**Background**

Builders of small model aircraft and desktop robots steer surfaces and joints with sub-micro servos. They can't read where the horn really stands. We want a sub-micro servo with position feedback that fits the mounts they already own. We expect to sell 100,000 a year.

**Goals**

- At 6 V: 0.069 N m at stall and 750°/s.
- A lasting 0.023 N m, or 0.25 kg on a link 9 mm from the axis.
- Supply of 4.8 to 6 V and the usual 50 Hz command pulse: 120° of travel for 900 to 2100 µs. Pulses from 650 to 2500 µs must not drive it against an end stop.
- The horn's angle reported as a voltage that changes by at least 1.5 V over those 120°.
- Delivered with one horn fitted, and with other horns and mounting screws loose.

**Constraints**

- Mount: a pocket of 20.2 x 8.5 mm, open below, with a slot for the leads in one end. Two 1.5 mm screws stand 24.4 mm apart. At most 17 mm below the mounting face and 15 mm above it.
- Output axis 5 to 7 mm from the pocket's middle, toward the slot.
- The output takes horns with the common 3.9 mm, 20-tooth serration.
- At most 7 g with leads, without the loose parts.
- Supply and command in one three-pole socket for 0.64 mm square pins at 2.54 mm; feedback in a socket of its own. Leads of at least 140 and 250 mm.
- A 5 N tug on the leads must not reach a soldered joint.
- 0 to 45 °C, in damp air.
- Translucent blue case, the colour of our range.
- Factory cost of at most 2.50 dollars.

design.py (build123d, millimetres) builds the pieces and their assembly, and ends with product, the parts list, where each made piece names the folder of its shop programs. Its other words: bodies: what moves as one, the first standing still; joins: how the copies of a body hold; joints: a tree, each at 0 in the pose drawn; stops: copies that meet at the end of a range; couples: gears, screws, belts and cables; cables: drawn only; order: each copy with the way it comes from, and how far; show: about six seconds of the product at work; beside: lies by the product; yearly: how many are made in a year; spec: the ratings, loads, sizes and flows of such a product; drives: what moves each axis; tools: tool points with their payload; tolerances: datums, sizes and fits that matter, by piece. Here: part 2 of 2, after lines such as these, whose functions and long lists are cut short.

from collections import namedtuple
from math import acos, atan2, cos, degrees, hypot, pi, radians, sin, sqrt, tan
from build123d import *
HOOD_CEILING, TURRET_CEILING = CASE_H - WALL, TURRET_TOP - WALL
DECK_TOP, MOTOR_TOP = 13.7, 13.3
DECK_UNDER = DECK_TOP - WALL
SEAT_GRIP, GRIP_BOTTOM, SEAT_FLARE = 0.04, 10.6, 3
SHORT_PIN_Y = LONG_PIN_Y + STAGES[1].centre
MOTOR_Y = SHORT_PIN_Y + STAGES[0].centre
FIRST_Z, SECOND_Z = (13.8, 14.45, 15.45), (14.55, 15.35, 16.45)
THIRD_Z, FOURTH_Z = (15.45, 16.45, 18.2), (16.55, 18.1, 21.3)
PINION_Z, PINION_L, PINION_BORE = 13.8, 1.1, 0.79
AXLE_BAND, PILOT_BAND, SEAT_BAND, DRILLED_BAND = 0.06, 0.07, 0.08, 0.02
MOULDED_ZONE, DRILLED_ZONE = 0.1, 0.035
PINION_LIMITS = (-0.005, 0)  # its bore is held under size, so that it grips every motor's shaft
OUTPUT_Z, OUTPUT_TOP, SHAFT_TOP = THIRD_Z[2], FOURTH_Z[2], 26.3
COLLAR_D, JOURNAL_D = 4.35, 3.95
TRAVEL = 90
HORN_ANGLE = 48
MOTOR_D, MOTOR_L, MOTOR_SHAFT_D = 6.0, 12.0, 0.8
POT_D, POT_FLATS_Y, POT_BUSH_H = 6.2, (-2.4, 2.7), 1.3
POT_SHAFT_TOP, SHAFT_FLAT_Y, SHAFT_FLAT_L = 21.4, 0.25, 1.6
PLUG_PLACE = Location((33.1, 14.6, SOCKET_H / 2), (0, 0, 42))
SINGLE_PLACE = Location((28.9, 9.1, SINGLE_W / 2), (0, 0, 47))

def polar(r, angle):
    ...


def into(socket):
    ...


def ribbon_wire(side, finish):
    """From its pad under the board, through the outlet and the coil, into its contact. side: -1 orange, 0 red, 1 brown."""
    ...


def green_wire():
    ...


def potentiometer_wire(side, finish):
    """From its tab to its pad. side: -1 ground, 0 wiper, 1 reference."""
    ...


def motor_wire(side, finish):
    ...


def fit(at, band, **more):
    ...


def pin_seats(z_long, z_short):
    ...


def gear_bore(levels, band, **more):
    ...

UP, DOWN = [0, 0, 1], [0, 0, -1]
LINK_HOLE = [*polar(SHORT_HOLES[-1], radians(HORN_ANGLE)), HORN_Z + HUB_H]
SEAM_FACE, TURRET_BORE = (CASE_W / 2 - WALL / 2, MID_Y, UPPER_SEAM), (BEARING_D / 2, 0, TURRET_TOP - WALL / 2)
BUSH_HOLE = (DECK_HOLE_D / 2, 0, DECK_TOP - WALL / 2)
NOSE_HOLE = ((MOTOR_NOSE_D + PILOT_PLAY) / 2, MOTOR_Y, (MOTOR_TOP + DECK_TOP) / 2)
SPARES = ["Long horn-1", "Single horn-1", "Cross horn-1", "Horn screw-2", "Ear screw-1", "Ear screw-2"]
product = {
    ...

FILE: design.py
    # Supply: 4.8 to 6 V from the host on the red and brown leads, 0.36 A at stall; leads and contacts bear 1 A and more.
    # Command: the orange lead, through the board to the controller's pulse input.
    # Motor: the board's H-bridge of four 1 A MOSFETs, by the two motor wires; one of them feeds its back-EMF to the position input.
    # Potentiometer: the controller's reference, 3.8 V at 0.8 mA, ground and the position input, by three wires.
    # Sense, seen from the horn: plus on the red motor wire, which feeds back, turns the rotor clockwise and the horn counter-clockwise.
    # That takes the wiper toward the reference, as a longer pulse asks.
    # Feedback: the green lead carries the wiper's voltage to the host, 2 V over the rated 120 degrees.
    # There is no brake, fan or stop button: the motor stops when the pulses end or the host cuts the supply.
    # The ribbon's three wires are bonded side by side, but drawn singly
    "cables": [
        ribbon_wire(-1, "#ee7f2d plastic"),
        ribbon_wire(0, "#e0232a plastic"),
        ribbon_wire(1, "#7b2d2a plastic"),
        green_wire(),
        *[potentiometer_wire(side, finish) for side, finish in ((-1, "black plastic"), (0, "white plastic"), (1, "red plastic"))],
        *[motor_wire(side, finish) for side, finish in ((-1, "red plastic"), (1, "blue plastic"))],
    ],
    "order": [
        {"put": ["Middle case-1"]},
        {"put": ["Short pin-1", "Long pin-1"], "from": UP, "travel": 5},
        {"put": ["Potentiometer body-1", "Potentiometer shaft-1"], "from": DOWN, "travel": 20},
        {"group": "motor", "steps": [{"put": ["Motor can-1", "Motor rotor-1"]}, {"put": ["Motor pinion-1"], "from": UP, "travel": 3}]},
        {"put": ["@motor"], "from": DOWN, "travel": 14},
        *[{"put": [f"{gear} gear-1"], "from": UP, "travel": 10} for gear in ("First", "Second", "Third", "Fourth")],
        # The output gear goes on the flat with its lug toward the cable end; an anvil backs the shaft's lower end
        {"put": ["Output gear-1"], "from": UP, "travel": 10},
        {"put": ["Top cover-1"], "from": UP, "travel": 13},
        # The leads are passed through the outlet and soldered, with the inner wires, while the board lies beside the case.
        # The board is laid on the cover's ledges and the leads drawn back; nothing slides along them as the cover closes.
        {"group": "bottom", "steps": [{"put": ["Bottom cover-1"]}, {"put": ["Control board-1"], "from": UP, "travel": 8}]},
        {"put": ["@bottom"], "from": DOWN, "travel": 8},
        {"put": [f"Case screw-{k}" for k in (1, 2, 3, 4)], "from": DOWN, "travel": 20},
        {"put": ["Short horn-1"], "from": UP, "travel": 5},
        {"put": ["Horn screw-1"], "from": UP, "travel": 6},
        {"put": ["Plug housing-1", "Single housing-1"], "from": UP, "travel": 10},
        {"put": ["Contact-1", "Contact-2", "Contact-3"], "from": list(-into(PLUG_PLACE)), "travel": 15},
        {"put": ["Contact-4"], "from": list(-into(SINGLE_PLACE)), "travel": 15},
        {"put": SPARES, "from": UP, "travel": 10},
    ],
    "show": [
        {"move": {"output": 60}, "seconds": 1},
        {"move": {"output": -60}, "seconds": 1.2},
        {"move": {"output": TRAVEL}, "seconds": 1.4},
        {"move": {"output": -TRAVEL}, "seconds": 1.6},
        {"move": {"output": 0}, "seconds": 1},
    ],
    # The nylon pieces are gauged after conditioning in room air
    "tolerances": {
        "Middle case": {
            "datums": [SEAM_FACE, BUSH_HOLE, NOSE_HOLE],
            "features": [
                fit(BUSH_HOLE, PILOT_BAND),
                fit(NOSE_HOLE, PILOT_BAND, position=MOULDED_ZONE),
                *pin_seats(DECK_TOP, MOTOR_TOP),
                *[fit(((d - SEAT_GRIP) / 2, y, (GRIP_BOTTOM + DECK_UNDER) / 2), SEAT_BAND) for d, y in ((POT_D, 0), (MOTOR_D, MOTOR_Y))],
            ],
        },
        "Top cover": {
            "datums": [SEAM_FACE, TURRET_BORE, (0, SHORT_PIN_Y, FOURTH_Z[1])],
            "features": [fit(TURRET_BORE, SEAT_BAND), *pin_seats(TURRET_CEILING, FOURTH_Z[1])],
        },
        "Motor pinion": {"features": [{"at": [0, 0, PINION_L / 2], "size": PINION_LIMITS}]},
        "First gear": gear_bore(FIRST_Z, AXLE_BAND),
        "Second gear": gear_bore(SECOND_Z, AXLE_BAND),
        "Third gear": gear_bore(THIRD_Z, DRILLED_BAND, position=DRILLED_ZONE),
        "Fourth gear": gear_bore(FOURTH_Z, DRILLED_BAND, position=DRILLED_ZONE),
        "Output gear": {
            "features": [fit((0, 0, SHAFT_FLAT_L / 2), AXLE_BAND), fit((JOURNAL_D / 2, 0, TURRET_BORE[2] - OUTPUT_Z), PILOT_BAND)],
        },
    },
    "beside": SPARES,
    "spec": {
        "grams": 6, "volts": 6, "watts": 2.2,
        "loads": [
            {"joint": "output", "newton_metres": 0.069},
            {"on": "Short horn-1", "newtons": 7.5, "way": [*polar(1, radians(HORN_ANGLE + 90)), 0], "at": LINK_HOLE},
        ],
    },
}
